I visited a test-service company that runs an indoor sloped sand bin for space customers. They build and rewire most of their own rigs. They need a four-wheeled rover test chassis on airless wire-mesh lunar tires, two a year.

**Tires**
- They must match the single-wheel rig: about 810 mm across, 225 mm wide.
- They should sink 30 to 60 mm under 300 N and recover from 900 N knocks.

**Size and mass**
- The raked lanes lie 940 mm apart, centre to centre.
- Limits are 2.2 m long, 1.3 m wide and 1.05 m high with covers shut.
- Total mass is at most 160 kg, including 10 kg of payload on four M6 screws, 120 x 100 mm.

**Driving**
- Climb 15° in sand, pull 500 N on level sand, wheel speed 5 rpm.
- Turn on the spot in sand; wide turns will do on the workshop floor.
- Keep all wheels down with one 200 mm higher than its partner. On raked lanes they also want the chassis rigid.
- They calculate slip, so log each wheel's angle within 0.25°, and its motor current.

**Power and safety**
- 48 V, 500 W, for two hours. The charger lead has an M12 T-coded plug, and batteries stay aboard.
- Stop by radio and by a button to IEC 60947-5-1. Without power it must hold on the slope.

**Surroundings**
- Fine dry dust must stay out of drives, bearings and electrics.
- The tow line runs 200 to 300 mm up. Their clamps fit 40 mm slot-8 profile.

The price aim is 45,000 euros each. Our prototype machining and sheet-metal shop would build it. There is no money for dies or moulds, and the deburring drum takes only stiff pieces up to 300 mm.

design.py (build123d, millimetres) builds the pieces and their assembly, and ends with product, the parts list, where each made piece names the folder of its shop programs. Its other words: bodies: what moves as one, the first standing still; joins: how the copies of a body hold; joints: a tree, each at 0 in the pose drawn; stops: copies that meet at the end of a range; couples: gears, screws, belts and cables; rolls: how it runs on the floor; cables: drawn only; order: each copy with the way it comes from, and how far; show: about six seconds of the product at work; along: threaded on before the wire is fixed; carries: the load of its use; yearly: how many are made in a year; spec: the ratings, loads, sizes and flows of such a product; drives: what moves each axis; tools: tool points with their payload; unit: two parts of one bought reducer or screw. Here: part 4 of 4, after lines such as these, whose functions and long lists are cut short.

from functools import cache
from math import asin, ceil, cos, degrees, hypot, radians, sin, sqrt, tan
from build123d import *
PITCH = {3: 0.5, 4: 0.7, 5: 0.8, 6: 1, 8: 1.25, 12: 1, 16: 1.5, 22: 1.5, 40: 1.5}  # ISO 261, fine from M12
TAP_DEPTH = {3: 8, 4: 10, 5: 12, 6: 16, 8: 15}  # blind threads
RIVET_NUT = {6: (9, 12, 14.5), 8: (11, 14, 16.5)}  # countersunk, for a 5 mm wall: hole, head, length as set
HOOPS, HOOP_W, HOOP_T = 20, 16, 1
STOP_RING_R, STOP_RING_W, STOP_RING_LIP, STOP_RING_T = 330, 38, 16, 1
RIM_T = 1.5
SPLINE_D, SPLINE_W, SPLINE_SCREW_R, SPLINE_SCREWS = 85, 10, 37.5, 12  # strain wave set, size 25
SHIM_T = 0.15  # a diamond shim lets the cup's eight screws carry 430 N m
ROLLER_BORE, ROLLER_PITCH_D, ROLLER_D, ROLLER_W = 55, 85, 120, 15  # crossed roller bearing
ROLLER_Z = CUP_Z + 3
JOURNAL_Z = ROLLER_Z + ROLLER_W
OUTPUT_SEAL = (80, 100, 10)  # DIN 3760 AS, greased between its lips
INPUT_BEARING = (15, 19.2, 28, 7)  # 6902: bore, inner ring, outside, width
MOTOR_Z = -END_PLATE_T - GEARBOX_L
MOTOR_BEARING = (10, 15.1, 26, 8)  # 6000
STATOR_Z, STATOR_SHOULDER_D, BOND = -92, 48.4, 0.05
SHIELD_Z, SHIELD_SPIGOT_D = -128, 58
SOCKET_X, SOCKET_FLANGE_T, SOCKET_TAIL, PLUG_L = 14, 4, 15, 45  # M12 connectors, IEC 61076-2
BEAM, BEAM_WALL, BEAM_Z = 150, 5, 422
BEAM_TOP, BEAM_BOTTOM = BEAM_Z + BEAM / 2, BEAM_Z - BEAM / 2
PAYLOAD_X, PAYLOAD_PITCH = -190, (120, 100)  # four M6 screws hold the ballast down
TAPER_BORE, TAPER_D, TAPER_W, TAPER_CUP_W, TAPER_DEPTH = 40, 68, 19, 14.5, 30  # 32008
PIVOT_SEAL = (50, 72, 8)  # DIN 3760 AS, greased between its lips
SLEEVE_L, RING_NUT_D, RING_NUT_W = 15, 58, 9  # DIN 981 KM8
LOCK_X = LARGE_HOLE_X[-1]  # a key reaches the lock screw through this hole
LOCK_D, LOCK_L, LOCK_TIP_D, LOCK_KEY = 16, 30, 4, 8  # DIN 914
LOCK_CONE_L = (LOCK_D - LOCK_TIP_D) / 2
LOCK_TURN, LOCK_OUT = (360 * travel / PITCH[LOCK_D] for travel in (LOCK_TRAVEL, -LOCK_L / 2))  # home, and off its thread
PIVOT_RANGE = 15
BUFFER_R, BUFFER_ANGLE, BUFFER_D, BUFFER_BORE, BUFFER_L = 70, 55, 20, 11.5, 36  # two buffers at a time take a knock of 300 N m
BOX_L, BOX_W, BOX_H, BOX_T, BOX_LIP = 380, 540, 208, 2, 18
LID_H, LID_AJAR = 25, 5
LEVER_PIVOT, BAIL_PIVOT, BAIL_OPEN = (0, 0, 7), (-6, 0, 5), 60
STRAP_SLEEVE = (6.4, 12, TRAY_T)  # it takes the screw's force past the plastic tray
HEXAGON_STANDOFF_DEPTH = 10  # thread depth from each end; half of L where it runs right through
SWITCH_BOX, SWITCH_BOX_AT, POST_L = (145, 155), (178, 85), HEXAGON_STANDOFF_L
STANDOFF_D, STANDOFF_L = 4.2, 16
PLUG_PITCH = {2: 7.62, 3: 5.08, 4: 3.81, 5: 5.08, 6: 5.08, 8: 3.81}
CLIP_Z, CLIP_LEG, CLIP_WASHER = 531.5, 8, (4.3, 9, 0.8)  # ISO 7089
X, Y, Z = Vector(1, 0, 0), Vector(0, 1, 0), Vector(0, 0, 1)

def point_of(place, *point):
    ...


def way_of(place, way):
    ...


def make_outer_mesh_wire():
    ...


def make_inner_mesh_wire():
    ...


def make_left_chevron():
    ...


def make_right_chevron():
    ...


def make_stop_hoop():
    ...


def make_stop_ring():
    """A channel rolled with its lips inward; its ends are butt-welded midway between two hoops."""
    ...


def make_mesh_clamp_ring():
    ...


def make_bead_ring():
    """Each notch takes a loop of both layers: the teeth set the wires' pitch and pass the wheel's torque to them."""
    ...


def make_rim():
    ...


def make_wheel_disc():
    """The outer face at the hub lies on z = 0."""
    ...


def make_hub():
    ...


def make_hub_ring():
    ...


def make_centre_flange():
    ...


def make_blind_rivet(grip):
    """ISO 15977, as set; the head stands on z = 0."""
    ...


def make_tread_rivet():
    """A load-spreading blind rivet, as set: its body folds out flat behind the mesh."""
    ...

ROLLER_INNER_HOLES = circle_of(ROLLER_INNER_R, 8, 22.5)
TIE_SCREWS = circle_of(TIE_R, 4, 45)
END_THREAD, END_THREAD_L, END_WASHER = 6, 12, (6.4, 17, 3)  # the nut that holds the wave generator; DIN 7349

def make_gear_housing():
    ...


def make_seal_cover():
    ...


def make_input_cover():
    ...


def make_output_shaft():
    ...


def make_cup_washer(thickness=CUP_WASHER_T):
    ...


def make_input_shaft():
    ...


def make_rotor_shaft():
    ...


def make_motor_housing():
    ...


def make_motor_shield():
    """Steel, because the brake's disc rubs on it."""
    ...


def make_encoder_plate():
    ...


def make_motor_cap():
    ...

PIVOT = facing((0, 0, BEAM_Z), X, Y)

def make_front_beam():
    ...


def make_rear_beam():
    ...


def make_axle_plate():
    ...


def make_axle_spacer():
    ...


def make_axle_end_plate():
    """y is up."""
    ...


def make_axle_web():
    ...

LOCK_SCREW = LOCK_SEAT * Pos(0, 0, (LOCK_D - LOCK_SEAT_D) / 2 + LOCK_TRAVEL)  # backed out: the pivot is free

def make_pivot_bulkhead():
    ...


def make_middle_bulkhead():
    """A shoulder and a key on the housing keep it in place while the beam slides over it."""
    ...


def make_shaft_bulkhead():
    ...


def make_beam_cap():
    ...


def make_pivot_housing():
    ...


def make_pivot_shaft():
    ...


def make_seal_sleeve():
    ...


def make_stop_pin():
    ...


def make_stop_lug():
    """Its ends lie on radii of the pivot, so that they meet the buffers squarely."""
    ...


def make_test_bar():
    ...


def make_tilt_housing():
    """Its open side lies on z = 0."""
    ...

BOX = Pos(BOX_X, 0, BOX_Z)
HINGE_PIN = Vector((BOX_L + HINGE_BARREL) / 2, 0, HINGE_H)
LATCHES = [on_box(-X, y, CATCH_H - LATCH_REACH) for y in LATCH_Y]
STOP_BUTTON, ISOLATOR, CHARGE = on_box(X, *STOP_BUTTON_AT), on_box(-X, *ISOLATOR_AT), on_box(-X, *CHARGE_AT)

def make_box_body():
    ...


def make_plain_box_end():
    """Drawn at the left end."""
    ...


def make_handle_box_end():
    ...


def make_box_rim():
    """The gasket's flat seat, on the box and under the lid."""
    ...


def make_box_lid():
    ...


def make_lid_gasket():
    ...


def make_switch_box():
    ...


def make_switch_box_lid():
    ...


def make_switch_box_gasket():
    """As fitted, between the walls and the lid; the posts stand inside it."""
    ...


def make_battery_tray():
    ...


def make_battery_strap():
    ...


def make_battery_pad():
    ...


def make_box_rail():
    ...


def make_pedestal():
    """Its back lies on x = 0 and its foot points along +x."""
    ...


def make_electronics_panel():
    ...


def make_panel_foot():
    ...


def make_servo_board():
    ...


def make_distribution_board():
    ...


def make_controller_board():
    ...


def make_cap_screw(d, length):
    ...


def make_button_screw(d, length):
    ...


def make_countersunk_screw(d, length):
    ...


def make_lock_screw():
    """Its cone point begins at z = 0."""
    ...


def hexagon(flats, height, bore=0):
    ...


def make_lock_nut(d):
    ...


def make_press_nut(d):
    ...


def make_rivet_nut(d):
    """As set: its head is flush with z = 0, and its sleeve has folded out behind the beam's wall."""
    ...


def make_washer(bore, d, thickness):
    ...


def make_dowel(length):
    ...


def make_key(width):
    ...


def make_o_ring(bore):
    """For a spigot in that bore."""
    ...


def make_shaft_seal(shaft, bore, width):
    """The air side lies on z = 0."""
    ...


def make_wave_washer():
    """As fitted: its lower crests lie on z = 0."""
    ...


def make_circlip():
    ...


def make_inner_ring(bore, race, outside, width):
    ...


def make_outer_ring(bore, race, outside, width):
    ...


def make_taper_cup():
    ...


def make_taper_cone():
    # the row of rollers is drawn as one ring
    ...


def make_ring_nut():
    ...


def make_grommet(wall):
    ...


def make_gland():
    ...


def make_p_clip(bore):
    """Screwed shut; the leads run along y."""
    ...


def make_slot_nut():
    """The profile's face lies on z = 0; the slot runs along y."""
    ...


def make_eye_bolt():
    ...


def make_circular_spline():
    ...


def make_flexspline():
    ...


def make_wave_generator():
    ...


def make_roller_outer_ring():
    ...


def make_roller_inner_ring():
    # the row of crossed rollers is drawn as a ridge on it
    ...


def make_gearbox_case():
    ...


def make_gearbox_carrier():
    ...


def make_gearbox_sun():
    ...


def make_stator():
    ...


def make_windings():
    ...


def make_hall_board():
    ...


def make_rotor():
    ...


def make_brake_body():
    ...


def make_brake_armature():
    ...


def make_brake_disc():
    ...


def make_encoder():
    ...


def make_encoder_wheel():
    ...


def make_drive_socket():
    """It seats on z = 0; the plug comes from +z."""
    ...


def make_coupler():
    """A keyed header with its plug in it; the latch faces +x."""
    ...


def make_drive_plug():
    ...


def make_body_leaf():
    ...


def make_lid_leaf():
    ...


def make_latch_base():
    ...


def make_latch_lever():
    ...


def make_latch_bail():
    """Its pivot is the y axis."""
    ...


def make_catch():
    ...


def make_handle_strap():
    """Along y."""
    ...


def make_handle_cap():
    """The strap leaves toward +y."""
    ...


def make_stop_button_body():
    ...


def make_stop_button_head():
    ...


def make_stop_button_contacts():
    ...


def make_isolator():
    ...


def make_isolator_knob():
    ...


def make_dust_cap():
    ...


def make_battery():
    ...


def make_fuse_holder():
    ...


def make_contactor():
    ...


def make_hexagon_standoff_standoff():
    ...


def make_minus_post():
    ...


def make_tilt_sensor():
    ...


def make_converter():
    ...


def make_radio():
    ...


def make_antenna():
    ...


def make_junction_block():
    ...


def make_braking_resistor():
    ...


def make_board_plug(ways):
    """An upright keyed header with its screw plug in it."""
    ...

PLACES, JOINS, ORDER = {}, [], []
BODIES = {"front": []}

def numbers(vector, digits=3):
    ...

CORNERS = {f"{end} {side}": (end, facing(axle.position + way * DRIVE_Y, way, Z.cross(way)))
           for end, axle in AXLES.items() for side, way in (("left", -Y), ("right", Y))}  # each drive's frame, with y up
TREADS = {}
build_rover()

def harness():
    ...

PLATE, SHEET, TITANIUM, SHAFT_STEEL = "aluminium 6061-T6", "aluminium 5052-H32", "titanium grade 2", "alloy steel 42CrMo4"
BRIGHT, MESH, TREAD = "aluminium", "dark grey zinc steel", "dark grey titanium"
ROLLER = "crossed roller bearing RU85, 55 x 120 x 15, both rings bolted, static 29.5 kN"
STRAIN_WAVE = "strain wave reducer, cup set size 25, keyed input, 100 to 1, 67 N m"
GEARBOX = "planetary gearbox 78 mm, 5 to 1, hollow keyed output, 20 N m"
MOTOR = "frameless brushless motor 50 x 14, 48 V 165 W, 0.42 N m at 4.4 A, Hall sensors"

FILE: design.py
BRAKE = "spring-applied brake 46 x 25, bore 6, 0.5 N m, 24 V 7 W"
ENCODER = "incremental kit encoder 30 mm, 500 lines, 5 V, push-on hub 6"
TAPER = "taper roller bearing 32008, 40 x 68 x 19"
HINGE = "torque hinge 50 x 50, 2.5 N m, left hand, M5"
LATCH = "toggle latch 60 x 20 with swinging wire bail, 500 N"
HANDLE = "strap handle 255 x 20 with two end caps"
BUTTON = "emergency stop button 22 mm, 40 mm head, pull release, 2 NC"
MAIN_SWITCH = "battery isolator switch 60 V 100 A, with detent"
MODEM = "radio modem 2.4 GHz, 24 V 2 W, with antenna"
SCREW_STANDARDS = {"Cap screw": "ISO4762", "Button screw": "ISO7380", "Countersunk screw": "ISO10642", "Lock nut": "ISO10511"}


def made(material, finish, *names, **more):
    return {name: {"folder": name.lower().replace(" ", "_"), "material": material, "finish": finish, **more} for name in names}


def bought(name, material, finish, grams, tapped_holes=None, **more):
    return {"bought": name, "material": material, "finish": finish, "grams": grams, **({"threads": tapped_holes} if tapped_holes else {}), **more}


def threads(d, start, end, points=((0, 0),), male=False):
    return [{"male": male, "d": d, "pitch": PITCH[d], "from": numbers((*p, start)), "to": numbers((*p, end))} for p in points]


def board_plug(ways):
    return bought(f"pluggable terminal block, header and plug, {ways} ways, pitch {PLUG_PITCH[ways]}", "PA6", "green plastic", 2 * ways)


def rivet_nut(d, grams):
    return bought(f"blind rivet nut M{d}, countersunk head, knurled, sheet 4.5-6.5, steel", "steel", "zinc steel", grams, threads(d, -BEAM_WALL - 2, -RIVET_NUT[d][2]), set=True)


def placed(piece, shape):
    return [place * shape for place in PLACES[piece]]


SOCKET_THREADS = threads(16, 0, -SOCKET_TAIL, male=True) + threads(12, SOCKET_FLANGE_T, SOCKET_FLANGE_T - 9)
FASTENERS = {piece: {"bought": piece.replace(kind, standard), **({"finish": "zinc steel"} if kind == "Button screw" else {})}
             for piece in PLACES for kind, standard in SCREW_STANDARDS.items() if piece.startswith(kind)}

MADE = {
    **made("spring steel", MESH, "Inner mesh wire", "Outer mesh wire", flexible=True),
    **made(TITANIUM, TREAD, "Left chevron", "Right chevron"),
    **made("stainless spring steel 301", "stainless steel", "Stop hoop"),
    **made(TITANIUM, "titanium", "Stop ring"),
    **made(SHEET, BRIGHT, "Mesh clamp ring", "Bead ring", "Rim", "Wheel disc"),
    **made(PLATE, "grey anodised aluminium", "Hub"),
    **made(PLATE, "black anodised aluminium", "Hub ring"),
    **made("stainless steel 303", "stainless steel", "Centre flange"),
    **made(PLATE, BRIGHT, "Gear housing", "Seal cover", "Input cover", "Motor housing", "Motor cap"),
    **made(SHAFT_STEEL, "blackened steel", "Output shaft", "Input shaft", "Rotor shaft", "Pivot shaft", "Seal sleeve", "Stop pin"),
    **made("stainless steel 420", "stainless steel", "Motor shield"),
    **made("stainless steel 304", "stainless steel", "Cup washer", "Encoder plate"),
    **made(PLATE, BRIGHT, "Front beam", "Rear beam", "Axle plate", "Axle spacer", "Axle end plate", "Pivot bulkhead", "Middle bulkhead"),
    **made(PLATE, BRIGHT, "Shaft bulkhead", "Beam cap", "Tilt housing", "Box rail", "Panel foot", "Electronics panel"),
    **made("aluminium 7075-T6", BRIGHT, "Pivot housing", "Stop lug"),
    **made("aluminium 6063-T6", BRIGHT, "Test bar"),
    **made(SHEET, BRIGHT, "Axle web", "Pedestal", "Battery strap"),
    **made(SHEET, "#96948c paint", "Box body", "Plain box end", "Handle box end", "Box rim", "Box lid"),
    **made(SHEET, "#70726e paint", "Switch box", "Switch box lid"),
    **made("PP", "black plastic", "Battery tray"),
    **made("foam", "black foam", "Lid gasket", "Switch box gasket", "Battery pad"),
    **made("FR4", "green", "Servo board"),
    **made("FR4", "red", "Distribution board"),
    **made("FR4", "blue", "Controller board"),
}
BOUGHT = {
    "Crown rivet": bought("blind rivet 3 x 5, dome, aluminium", "aluminium", BRIGHT, 0.2, set=True),
    "Foot rivet": bought("blind rivet 3 x 6, dome, aluminium", "aluminium", BRIGHT, 0.2, set=True),
    "Tread rivet": bought("load-spreading blind rivet 4 x 18, aluminium", "aluminium", "grey anodised aluminium", 0.7, set=True),
    "Wheel bolt": {"bought": "ISO4762 M8x40", "finish": "blackened steel"},
    "Pivot lock screw": bought("cone-point set screw DIN 914 M16 x 1.5 x 30, 45H, with locking patch", "alloy steel", "blackened steel", 36, threads(LOCK_D, 0, LOCK_L - LOCK_CONE_L, male=True)),
    "Crossed roller outer ring": bought(ROLLER, "bearing steel", "ground steel", 631),
    "Crossed roller inner ring": bought(ROLLER, "bearing steel", "ground steel", 369, threads(5, JOURNAL_Z, ROLLER_Z, ROLLER_INNER_HOLES)),
    "Circular spline": bought(STRAIN_WAVE, "cast iron", "grey steel", 210),
    "Flexspline": bought(STRAIN_WAVE, "alloy steel", "bright steel", 84),
    "Wave generator": bought(STRAIN_WAVE, "bearing steel", "bright steel", 126),
    "Friction shim": bought("diamond-coated friction shim 40 x 20 x 0.15, for a size 25 cup", "steel", "nickel", 1),
    "Output seal": bought("rotary shaft seal 80 x 100 x 10, type AS, nbr", "rubber", "black rubber", 68),
    "Pivot seal": bought("rotary shaft seal 50 x 72 x 8, type AS, nbr", "rubber", "black rubber", 37),
    "Seal cover O-ring": {"bought": "ORING 117x2"},
    "Input cover O-ring": {"bought": "ORING 82x2"},
    "Shield O-ring": {"bought": "ORING 55x2"},
    "Bearing 6902 inner ring": {"bought": "BEARING 6902"},
    "Bearing 6902 outer ring": {"bought": "BEARING 6902"},
    "Bearing 6000 inner ring": {"bought": "BEARING 6000"},
    "Bearing 6000 outer ring": {"bought": "BEARING 6000"},
    "Wave washer": bought("wave spring washer for bearing 6000, 25.6 x 21.4 x 0.3, 40 N", "spring steel", "bright steel", 0.365, flexible=True),
    "Circlip": bought("bore circlip DIN 472 28 x 1.2, groove 29.4 x 1.3", "spring steel", "blackened steel", 1.8, flexible=True),
    "Key 4x4x10": bought("parallel key DIN6885 A 4 x 4 x 10, steel C45", "steel C45", "bright steel", 1.15),
    "Key 2x2x8": bought("parallel key DIN6885 A 2 x 2 x 8, steel C45", "steel C45", "bright steel", 0.24),
    "End washer": bought("heavy washer DIN 7349 M6, 17 x 3, zinc steel", "steel", "zinc steel", 4.6),
    "Gearbox case": bought(GEARBOX, "aluminium with steel ring gear", "black paint", 750, threads(4, MOTOR_Z, MOTOR_Z + TAP_DEPTH[4], TIE_SCREWS)),
    "Gearbox carrier": bought(GEARBOX, "steel", "bright steel", 400),
    "Gearbox sun": bought(GEARBOX, "steel", "bright steel", 25),
    "Stator": bought(MOTOR, "laminated silicon steel", "steel", 69),
    "Windings": bought(MOTOR, "copper, potted", "copper", 43),
    "Hall board": bought(MOTOR, "glass-epoxy board", "green", 1.5),
    "Rotor": bought(MOTOR, "steel ring with neodymium magnets", "nickel", 49),
    "Brake body": bought(BRAKE, "mild steel S235", "zinc steel", 148),
    "Brake armature": bought(BRAKE, "mild steel S235", "grey steel", 29),
    "Brake disc": bought(BRAKE, "steel hub, aluminium disc with linings", "black", 13),
    "Encoder": bought(ENCODER, "PC", "black plastic", 8),
    "Encoder wheel": bought(ENCODER, "aluminium", BRIGHT, 2),
    "Power socket": bought("circular connector M12 L, 5 pins, panel socket, 63 V, 12 A", "brass", "nickel", 21, SOCKET_THREADS),
    "Power plug": bought("circular connector M12 L, 5 pins, moulded plug, 63 V, 12 A", "brass and PA", "black plastic", 16, threads(12, 0, -7, male=True)),
    "Signal socket": bought("circular connector M12 A, 8 pins, panel socket, shielded, 30 V, 2 A", "brass", "nickel", 21, SOCKET_THREADS),
    "Signal plug": bought("circular connector M12 A, 8 pins, moulded plug, shielded, 30 V, 2 A", "brass and PA", "black plastic", 16, threads(12, 0, -7, male=True)),
    "Power coupler": bought("keyed latching connector pair, 2 x 3 ways, pitch 3, 250 V, 5 A", "PA6", "black plastic", 1.5),
    "Signal coupler": bought("keyed latching connector pair, 2 x 4 ways, pitch 2, 100 V, 1 A", "PA6", "white plastic", 1.2),
    "Charge socket": bought("circular connector M12 T, 4 pins, panel socket, 63 V, 12 A", "brass", "nickel", 21, SOCKET_THREADS),
    "Dust cap": bought("screw cap for an M12 socket", "PA6", "black plastic", 1.6, threads(12, 0, -7, male=True)),
    "Taper bearing cup": bought(TAPER, "bearing steel 100Cr6", "ground steel", 89),
    "Taper bearing cone": bought(TAPER, "bearing steel 100Cr6", "ground steel", 181),
    "Pivot locknut": bought("self-locking bearing locknut M40 x 1.5, size KM8", "steel", "zinc steel", 85, threads(TAPER_BORE, 0, RING_NUT_W)),
    "Buffer": bought("polyurethane bush 20 x 36 for a 12 mm pin, 90 Shore A", "polyurethane rubber", "black rubber", 9),
    "Dowel 8x16": {"bought": "ISO2338 8x16"},
    "Dowel 8x36": {"bought": "ISO2338 8x36"},
    "Beam grommet": bought("rubber grommet for a 30 mm hole, 30 x 24, 5 mm panel", "rubber", "black rubber", 5, flexible=True),
    "Box grommet": bought("rubber grommet for a 30 mm hole, 30 x 24, 4 mm panel", "rubber", "black rubber", 4.5, flexible=True),
    "Slot nut": bought("slot nut M8 for slot 8", "steel", "zinc steel", 14, threads(8, -0.8, -8.7)),
    "Hitch washer": bought("large or penny washer ISO7093 M8, 24 x 2, zinc steel", "steel", "zinc steel", 6),
    "Hitch eye": bought("lifting eye bolt M8, DIN 580, 140 kg", "forged steel", "zinc steel", 47, threads(8, 0, -13, male=True)),
    "Press nut": {"bought": "CLINCH M5"},
    "Rail nut": {"bought": "CLINCH M6"},
    "Rivet nut M6": rivet_nut(6, 4.5),
    "Rivet nut M8": rivet_nut(8, 6.5),
    "Strap sleeve": bought("aluminium round spacer M6 x 6, plain, outside 12", "aluminium", BRIGHT, 1.3),
    "Hinge body leaf": bought(HINGE, "zinc die-cast", "chrome", 71),
    "Hinge lid leaf": bought(HINGE, "zinc die-cast", "chrome", 49),
    "Latch base": bought(LATCH, "steel", "zinc steel", 4.6),
    "Latch lever": bought(LATCH, "steel", "zinc steel", 6.6),
    "Latch bail": bought(LATCH, "steel", "zinc steel", 3.1),
    "Latch catch": bought("catch plate for toggle latch 60, 20 wide, zinc steel, 600 N", "steel", "zinc steel", 2.5),
    "Handle strap": bought(HANDLE, "PVC on a steel core", "dark grey plastic", 35),
    "Handle cap": bought(HANDLE, "ABS", "white plastic", 14),
    "Stop button body": bought(BUTTON, "PA6", "grey plastic", 14, threads(22, 0, -13, male=True)),
    "Stop button head": bought(BUTTON, "PA6", "red plastic", 14),
    "Stop button nut": bought(BUTTON, "PA6", "grey plastic", 3, threads(22, 0, 6)),
    "Stop button contacts": bought(BUTTON, "PA6", "grey plastic", 28),
    "Isolator": bought(MAIN_SWITCH, "PA6", "#7c8496 plastic", 110),
    "Isolator knob": bought(MAIN_SWITCH, "PA6", "#7c8496 plastic", 10),
    "Fuse holder": bought("stud fuse holder with blade fuse 15 A, 80 V", "PA6", "black plastic", 45),
    "Contactor": bought("DC contactor 60 V 50 A, coil 24 V 3 W", "PBT", "black plastic", 140),
    "Minus post": bought("insulated terminal post M6, 60 V 50 A", "polyester", "black plastic", 18, threads(4, 0, TAP_DEPTH[4])),
    "Hexagon post": bought("hexagon standoff M4 x 40, female-female, 7 across flats, brass", "brass", "nickel", 12.78, threads(4, 0, HEXAGON_STANDOFF_DEPTH) + threads(4, POST_L, POST_L - HEXAGON_STANDOFF_DEPTH)),
    "P-clip 8": bought("nylon P-clip 8 mm, 10 wide, M4, black", "PA6", "black plastic", 0.75),
    "P-clip 12": bought("nylon P-clip 12 mm, 10 wide, M4, black", "PA6", "black plastic", 0.95),
    "P-clip 15": bought("nylon P-clip 15 mm, 12 wide, M5, black", "PA6", "black plastic", 1.6),
    "Clip washer": {"bought": "ISO7089 M4"},
    "Cable gland": {"bought": "GLAND M16"},
    "Gland nut": bought("gland lock nut M16 x 1.5, polyamide", "PA6", "black plastic", 1.3, threads(16, 0, 5)),
    "Battery": bought("LiFePO4 battery pack 24 V 30 Ah, 60 A, with protection board and thermistor", "ABS case", "black plastic", 6200),
    "Converter": bought("DC-DC converter, 48 V to 24 V, 240 W, with input fuse", "aluminium case", "#3a3c40 paint", 1800),
    "Tilt sensor": bought("two-axis tilt sensor 5 V, analogue", "aluminium case", "black paint", 40),
    "Radio": bought(MODEM, "aluminium case", "#1e56c8 paint", 120),
    "Antenna": bought(MODEM, "ABS", "black plastic", 6),
    "Junction block": bought("terminal block, 2 poles, 57 A", "PA6", "white plastic", 70),
    "Braking resistor": bought("braking resistor 22 ohm 100 W, finned", "aluminium", "grey anodised aluminium", 330),
    "Board standoff": {"bought": "STANDOFF M3x16"},
    "Board plug 2-way": board_plug(2),
    "Board plug 3-way": board_plug(3),
    "Board plug 4-way": board_plug(4),
    "Board plug 5-way": board_plug(5),
    "Board plug 6-way": board_plug(6),
    "Board plug 8-way": board_plug(8),
}


def joint(name, on, place, way=Z, kind="hinge", **more):
    return {"name": name, "type": kind, "on": on, "moves": name, "at": numbers(place.position), "axis": numbers(way_of(place, way)), **more}


if __name__ == "__main__":
    assembly = Compound(children=[
        *placed("Inner mesh wire", make_inner_mesh_wire()),  # Inner mesh wire
        *placed("Outer mesh wire", make_outer_mesh_wire()),  # Outer mesh wire
        *placed("Left chevron", make_left_chevron()),  # Left chevron
        *placed("Right chevron", make_right_chevron()),  # Right chevron
        *placed("Stop hoop", make_stop_hoop()),  # Stop hoop
        *placed("Stop ring", make_stop_ring()),  # Stop ring
        *placed("Mesh clamp ring", make_mesh_clamp_ring()),  # Mesh clamp ring
        *placed("Bead ring", make_bead_ring()),  # Bead ring
        *placed("Rim", make_rim()),  # Rim
        *placed("Wheel disc", make_wheel_disc()),  # Wheel disc
        *placed("Hub", make_hub()),  # Hub
        *placed("Hub ring", make_hub_ring()),  # Hub ring
        *placed("Centre flange", make_centre_flange()),  # Centre flange
        *placed("Gear housing", make_gear_housing()),  # Gear housing
        *placed("Seal cover", make_seal_cover()),  # Seal cover
        *placed("Input cover", make_input_cover()),  # Input cover
        *placed("Motor housing", make_motor_housing()),  # Motor housing
        *placed("Motor cap", make_motor_cap()),  # Motor cap
        *placed("Output shaft", make_output_shaft()),  # Output shaft
        *placed("Input shaft", make_input_shaft()),  # Input shaft
        *placed("Rotor shaft", make_rotor_shaft()),  # Rotor shaft
        *placed("Pivot shaft", make_pivot_shaft()),  # Pivot shaft
        *placed("Seal sleeve", make_seal_sleeve()),  # Seal sleeve
        *placed("Stop pin", make_stop_pin()),  # Stop pin
        *placed("Motor shield", make_motor_shield()),  # Motor shield
        *placed("Cup washer", make_cup_washer()),  # Cup washer
        *placed("Encoder plate", make_encoder_plate()),  # Encoder plate
        *placed("Front beam", make_front_beam()),  # Front beam
        *placed("Rear beam", make_rear_beam()),  # Rear beam
        *placed("Axle plate", make_axle_plate()),  # Axle plate
        *placed("Axle spacer", make_axle_spacer()),  # Axle spacer
        *placed("Axle end plate", make_axle_end_plate()),  # Axle end plate
        *placed("Pivot bulkhead", make_pivot_bulkhead()),  # Pivot bulkhead
        *placed("Middle bulkhead", make_middle_bulkhead()),  # Middle bulkhead
        *placed("Shaft bulkhead", make_shaft_bulkhead()),  # Shaft bulkhead
        *placed("Beam cap", make_beam_cap()),  # Beam cap
        *placed("Tilt housing", make_tilt_housing()),  # Tilt housing
        *placed("Box rail", make_box_rail()),  # Box rail
        *placed("Panel foot", make_panel_foot()),  # Panel foot
        *placed("Electronics panel", make_electronics_panel()),  # Electronics panel
        *placed("Pivot housing", make_pivot_housing()),  # Pivot housing
        *placed("Stop lug", make_stop_lug()),  # Stop lug
        *placed("Test bar", make_test_bar()),  # Test bar
        *placed("Axle web", make_axle_web()),  # Axle web
        *placed("Pedestal", make_pedestal()),  # Pedestal
        *placed("Battery strap", make_battery_strap()),  # Battery strap
        *placed("Box body", make_box_body()),  # Box body
        *placed("Plain box end", make_plain_box_end()),  # Plain box end
        *placed("Handle box end", make_handle_box_end()),  # Handle box end
        *placed("Box rim", make_box_rim()),  # Box rim
        *placed("Box lid", make_box_lid()),  # Box lid
        *placed("Switch box", make_switch_box()),  # Switch box
        *placed("Switch box lid", make_switch_box_lid()),  # Switch box lid
        *placed("Battery tray", make_battery_tray()),  # Battery tray
        *placed("Lid gasket", make_lid_gasket()),  # Lid gasket
        *placed("Switch box gasket", make_switch_box_gasket()),  # Switch box gasket
        *placed("Battery pad", make_battery_pad()),  # Battery pad
        *placed("Servo board", make_servo_board()),  # Servo board
        *placed("Distribution board", make_distribution_board()),  # Distribution board
        *placed("Controller board", make_controller_board()),  # Controller board
        *placed("Crown rivet", make_blind_rivet(HOOP_T + STOP_RING_T)),  # Crown rivet
        *placed("Foot rivet", make_blind_rivet(HOOP_T + RIM_T)),  # Foot rivet
        *placed("Tread rivet", make_tread_rivet()),  # Tread rivet
        *placed("Wheel bolt", make_cap_screw(8, 40)),  # Wheel bolt
        *placed("Pivot lock screw", make_lock_screw()),  # Pivot lock screw
        *placed("Crossed roller outer ring", make_roller_outer_ring()),  # Crossed roller outer ring
        *placed("Crossed roller inner ring", make_roller_inner_ring()),  # Crossed roller inner ring
        *placed("Circular spline", make_circular_spline()),  # Circular spline
        *placed("Flexspline", make_flexspline()),  # Flexspline
        *placed("Wave generator", make_wave_generator()),  # Wave generator
        *placed("Friction shim", make_cup_washer(SHIM_T)),  # Friction shim
        *placed("Output seal", make_shaft_seal(*OUTPUT_SEAL)),  # Output seal
        *placed("Pivot seal", make_shaft_seal(*PIVOT_SEAL)),  # Pivot seal
        *placed("Seal cover O-ring", make_o_ring(ROLLER_D)),  # Seal cover O-ring
        *placed("Input cover O-ring", make_o_ring(SPLINE_D)),  # Input cover O-ring
        *placed("Shield O-ring", make_o_ring(SHIELD_SPIGOT_D)),  # Shield O-ring
        *placed("Bearing 6902 inner ring", make_inner_ring(*INPUT_BEARING)),  # Bearing 6902 inner ring
        *placed("Bearing 6902 outer ring", make_outer_ring(*INPUT_BEARING)),  # Bearing 6902 outer ring
        *placed("Bearing 6000 inner ring", make_inner_ring(*MOTOR_BEARING)),  # Bearing 6000 inner ring
        *placed("Bearing 6000 outer ring", make_outer_ring(*MOTOR_BEARING)),  # Bearing 6000 outer ring
        *placed("Wave washer", make_wave_washer()),  # Wave washer
        *placed("Circlip", make_circlip()),  # Circlip
        *placed("Key 4x4x10", make_key(4)),  # Key 4x4x10
        *placed("Key 2x2x8", make_key(2)),  # Key 2x2x8
        *placed("End washer", make_washer(*END_WASHER)),  # End washer
        *placed("Gearbox case", make_gearbox_case()),  # Gearbox case
        *placed("Gearbox carrier", make_gearbox_carrier()),  # Gearbox carrier
        *placed("Gearbox sun", make_gearbox_sun()),  # Gearbox sun
        *placed("Stator", make_stator()),  # Stator
        *placed("Windings", make_windings()),  # Windings
        *placed("Hall board", make_hall_board()),  # Hall board
        *placed("Rotor", make_rotor()),  # Rotor
        *placed("Brake body", make_brake_body()),  # Brake body
        *placed("Brake armature", make_brake_armature()),  # Brake armature
        *placed("Brake disc", make_brake_disc()),  # Brake disc
        *placed("Encoder", make_encoder()),  # Encoder
        *placed("Encoder wheel", make_encoder_wheel()),  # Encoder wheel
        *placed("Power socket", make_drive_socket()),  # Power socket
        *placed("Power plug", make_drive_plug()),  # Power plug
        *placed("Signal socket", make_drive_socket()),  # Signal socket
        *placed("Signal plug", make_drive_plug()),  # Signal plug
        *placed("Power coupler", make_coupler()),  # Power coupler
        *placed("Signal coupler", make_coupler()),  # Signal coupler
        *placed("Charge socket", make_drive_socket()),  # Charge socket
        *placed("Dust cap", make_dust_cap()),  # Dust cap
        *placed("Taper bearing cup", make_taper_cup()),  # Taper bearing cup
        *placed("Taper bearing cone", make_taper_cone()),  # Taper bearing cone
        *placed("Pivot locknut", make_ring_nut()),  # Pivot locknut
        *placed("Buffer", make_washer(BUFFER_BORE, BUFFER_D, BUFFER_L)),  # Buffer
        *placed("Dowel 8x16", make_dowel(16)),  # Dowel 8x16
        *placed("Dowel 8x36", make_dowel(36)),  # Dowel 8x36
        *placed("Beam grommet", make_grommet(BEAM_WALL)),  # Beam grommet
        *placed("Box grommet", make_grommet(2 * BOX_T)),  # Box grommet
        *placed("Slot nut", make_slot_nut()),  # Slot nut
        *placed("Hitch washer", make_washer(8.4, 24, 2)),  # Hitch washer
        *placed("Hitch eye", make_eye_bolt()),  # Hitch eye
        *placed("Press nut", make_press_nut(5)),  # Press nut
        *placed("Rail nut", make_press_nut(6)),  # Rail nut
        *placed("Rivet nut M6", make_rivet_nut(6)),  # Rivet nut M6
        *placed("Rivet nut M8", make_rivet_nut(8)),  # Rivet nut M8
        *placed("Strap sleeve", make_washer(*STRAP_SLEEVE)),  # Strap sleeve
        *placed("Hinge body leaf", make_body_leaf()),  # Hinge body leaf
        *placed("Hinge lid leaf", make_lid_leaf()),  # Hinge lid leaf
        *placed("Latch base", make_latch_base()),  # Latch base
        *placed("Latch lever", make_latch_lever()),  # Latch lever
        *placed("Latch bail", make_latch_bail()),  # Latch bail
        *placed("Latch catch", make_catch()),  # Latch catch
        *placed("Handle strap", make_handle_strap()),  # Handle strap
        *placed("Handle cap", make_handle_cap()),  # Handle cap
        *placed("Stop button body", make_stop_button_body()),  # Stop button body
        *placed("Stop button head", make_stop_button_head()),  # Stop button head
        *placed("Stop button nut", make_washer(22, 29, 6)),  # Stop button nut
        *placed("Stop button contacts", make_stop_button_contacts()),  # Stop button contacts
        *placed("Isolator", make_isolator()),  # Isolator
        *placed("Isolator knob", make_isolator_knob()),  # Isolator knob
        *placed("Fuse holder", make_fuse_holder()),  # Fuse holder
        *placed("Contactor", make_contactor()),  # Contactor
        *placed("Minus post", make_minus_post()),  # Minus post
        *placed("Hexagon post", make_hexagon_standoff_standoff()),  # Hexagon post
        *placed("P-clip 8", make_p_clip(8)),  # P-clip 8
        *placed("P-clip 12", make_p_clip(12)),  # P-clip 12
        *placed("P-clip 15", make_p_clip(15)),  # P-clip 15
        *placed("Clip washer", make_washer(*CLIP_WASHER)),  # Clip washer
        *placed("Cable gland", make_gland()),  # Cable gland
        *placed("Gland nut", hexagon(22, 5, 16)),  # Gland nut
        *placed("Battery", make_battery()),  # Battery
        *placed("Converter", make_converter()),  # Converter
        *placed("Tilt sensor", make_tilt_sensor()),  # Tilt sensor
        *placed("Radio", make_radio()),  # Radio
        *placed("Antenna", make_antenna()),  # Antenna
        *placed("Junction block", make_junction_block()),  # Junction block
        *placed("Braking resistor", make_braking_resistor()),  # Braking resistor
        *placed("Board standoff", make_washer(3, STANDOFF_D, STANDOFF_L)),  # Board standoff
        *placed("Board plug 2-way", make_board_plug(2)),  # Board plug 2-way
        *placed("Board plug 3-way", make_board_plug(3)),  # Board plug 3-way
        *placed("Board plug 4-way", make_board_plug(4)),  # Board plug 4-way
        *placed("Board plug 5-way", make_board_plug(5)),  # Board plug 5-way
        *placed("Board plug 6-way", make_board_plug(6)),  # Board plug 6-way
        *placed("Board plug 8-way", make_board_plug(8)),  # Board plug 8-way
        *placed("Button screw M3x8", make_button_screw(3, 8)),  # Button screw M3x8
        *placed("Button screw M4x8", make_button_screw(4, 8)),  # Button screw M4x8
        *placed("Button screw M4x12", make_button_screw(4, 12)),  # Button screw M4x12
        *placed("Button screw M4x20", make_button_screw(4, 20)),  # Button screw M4x20
        *placed("Button screw M5x8", make_button_screw(5, 8)),  # Button screw M5x8
        *placed("Button screw M5x12", make_button_screw(5, 12)),  # Button screw M5x12
        *placed("Button screw M5x20", make_button_screw(5, 20)),  # Button screw M5x20
        *placed("Button screw M6x16", make_button_screw(6, 16)),  # Button screw M6x16
        *placed("Button screw M6x25", make_button_screw(6, 25)),  # Button screw M6x25
        *placed("Cap screw M3x12", make_cap_screw(3, 12)),  # Cap screw M3x12
        *placed("Cap screw M3x35", make_cap_screw(3, 35)),  # Cap screw M3x35
        *placed("Cap screw M4x14", make_cap_screw(4, 14)),  # Cap screw M4x14
        *placed("Cap screw M4x16", make_cap_screw(4, 16)),  # Cap screw M4x16
        *placed("Cap screw M4x18", make_cap_screw(4, 18)),  # Cap screw M4x18
        *placed("Cap screw M4x35", make_cap_screw(4, 35)),  # Cap screw M4x35
        *placed("Cap screw M4x70", make_cap_screw(4, 70)),  # Cap screw M4x70
        *placed("Cap screw M5x16", make_cap_screw(5, 16)),  # Cap screw M5x16
        *placed("Cap screw M5x20", make_cap_screw(5, 20)),  # Cap screw M5x20
        *placed("Cap screw M6x20", make_cap_screw(6, 20)),  # Cap screw M6x20
        *placed("Cap screw M6x40", make_cap_screw(6, 40)),  # Cap screw M6x40
        *placed("Cap screw M8x20", make_cap_screw(8, 20)),  # Cap screw M8x20
        *placed("Cap screw M8x22", make_cap_screw(8, 22)),  # Cap screw M8x22
        *placed("Cap screw M8x25", make_cap_screw(8, 25)),  # Cap screw M8x25
        *placed("Cap screw M8x30", make_cap_screw(8, 30)),  # Cap screw M8x30
        *placed("Cap screw M8x40", make_cap_screw(8, 40)),  # Cap screw M8x40
        *placed("Cap screw M8x45", make_cap_screw(8, 45)),  # Cap screw M8x45
        *placed("Countersunk screw M4x14", make_countersunk_screw(4, 14)),  # Countersunk screw M4x14
        *placed("Countersunk screw M5x12", make_countersunk_screw(5, 12)),  # Countersunk screw M5x12
        *placed("Countersunk screw M5x16", make_countersunk_screw(5, 16)),  # Countersunk screw M5x16
        *placed("Lock nut M3", make_lock_nut(3)),  # Lock nut M3
        *placed("Lock nut M4", make_lock_nut(4)),  # Lock nut M4
        *placed("Lock nut M5", make_lock_nut(5)),  # Lock nut M5
        *placed("Lock nut M6", make_lock_nut(6)),  # Lock nut M6
    ])

product = {
    "name": "Four-wheeled rover test chassis",
    "yearly": 2,
    "pieces": {**MADE, **BOUGHT, **FASTENERS},
    "bodies": BODIES,
    "joins": JOINS,
    "joints": [
        joint("pivot", "front", PIVOT * Pos(0, 0, LOCK_X), moves="rear", range=[-PIVOT_RANGE, PIVOT_RANGE], holds_by="load"),  # the ground moves it
        joint("pivot lock", "front", PIVOT * LOCK_SCREW, -Z, "screw", pitch=PITCH[LOCK_D], range=[LOCK_OUT, LOCK_TURN], comes_out=True),
        *[joint(f"{corner} {link}", end, Pos(point_of(frame, 0, 0, z)), Y)
          for corner, (end, frame) in CORNERS.items() for link, z in (("wheel", JOURNAL_Z), ("input", 0), ("rotor", STATOR_Z))],
        joint("lid", "front", BOX * Pos(HINGE_PIN), Y, range=[-LID_AJAR, 180 - LID_AJAR], holds_by=["Hinge body leaf-2", "Hinge lid leaf-2"]),  # all three hinges hold it
        # A hooked latch stays shut because it goes past centre; button and isolator have detents of their own
        *[joint(f"{side} latch", "front", BOX * place * Pos(LEVER_PIVOT), Y, range=[0, 130], after={f"{side} bail": 80}, holds_by="hand") for side, place in zip(("left", "right"), LATCHES)],
        *[joint(f"{side} bail", f"{side} latch", BOX * place * Pos(BAIL_PIVOT), -Y, range=[-BAIL_OPEN, 150 - BAIL_OPEN], holds_by="hand") for side, place in zip(("left", "right"), LATCHES)],
        joint("stop button", "front", BOX * STOP_BUTTON, -Z, "slide", range=[0, 5]),
        joint("isolator", "front", BOX * ISOLATOR, range=[0, 90]),
    ],
    "stops": [
        *[{"joint": "pivot", "at": side * PIVOT_RANGE, "between": [f"Stop lug-{k}", f"Buffer-{k + side + 1}"]} for side in (-1, 1) for k in (1, 2)],
        {"joint": "pivot lock", "at": LOCK_TURN, "between": ["Pivot lock screw-1", "Pivot shaft-1"]},
    ],
    "couples": [couple for k, corner in enumerate(CORNERS, 1) for couple in (
        {"follows": f"{corner} input", "drive": f"{corner} wheel", "ratio": -100, "between": [f"Wave generator-{k}", f"Flexspline-{k}"], "unit": True},
        {"follows": f"{corner} rotor", "drive": f"{corner} input", "ratio": 5, "between": [f"Gearbox sun-{k}", f"Gearbox carrier-{k}"], "unit": True})],
    # Rated: what the strain wave set bears all day. Peak: 0.38 N m at the 4 A limit, through 500 to 1 at 66 %.
    "drives": [{"joint": f"{corner} wheel", "by": [f"Stator-{k}", f"Rotor-{k}"], "rated": 67, "peak": 125, "speed": 30, "brake": True} for k, corner in enumerate(CORNERS, 1)],
    "rolls": {"along": [1, 0, 0], "wheels": [[f"{corner} wheel", *TREADS[corner]] for corner in CORNERS]},
    "tools": [{"on": "Front beam-1", "at": [PAYLOAD_X, 0, BEAM_TOP], "payload_kg": 10}],  # ballast is screwed down here
    "carries": [{"on": ["Front beam-1"], "newtons": 100}],
    # Rails
    #   48 V battery: two 24 V packs in series, 15 A fuse; to the charging socket, and through the isolator to the contactor and the converter.
    #   48 V drive, 12 A peak: contactor, junction block, distribution board with its 10 ohm precharge and bypass relay, a 7.5 A fuse for each servo board.
    #   24 V logic, 1.7 A: converter, distribution board with its 3 A fuse; servo boards, controller, radio. 12 V and 5 V are made on the boards.
    #   24 V safe, 1.3 A of these: remote-stop relay, the stop button's second contact, controller plug J2, pin 4 of the six-way feeds.
    # Loads
    #   Each motor (4 A) and brake (24 V safe, 0.3 A): bridge and brake switch of its servo board, plug J2, black lead, power socket.
    #   Each set of Hall sensors and encoder (5 V): plug J3 of its servo board, grey shielded lead, signal socket.
    #   Braking resistor (2.7 A at 60 V): chopper of the distribution board, plug J3, white lead.
    #   Tilt sensor (5 V): controller plug J4. Radio: controller plug J3. RS-485 runs in the six-way feeds.
    #   Stop button: three-core lead from controller plug J2. Its first contact cuts the contactor's coil, its second the safe rail.
    #   Without the safe rail the brakes close and gates shut the bridges, whatever the processors do. Each reads it, and waits for a new start; logging goes on.
    "cables": harness(),
    "order": ORDER,
    "show": [
        {"move": {"lid": -LID_AJAR}, "seconds": 0.5},
        {"move": {"roll": -800}, "seconds": 3.8, "steady": True},
        {"move": {"roll": -500}, "seconds": 1.5, "steady": True},
        {"move": {"lid": 90}, "seconds": 1},
    ],
    "spec": {
        "size": [1990, 1165, 940],
        "grams": 120000,
        "volts": 48,
        "watts": 500,
        "run_hours": 2,
        "loads": [{"on": "Hitch eye-1", "newtons": 500, "way": [1, 0, 0]}],
    },
}
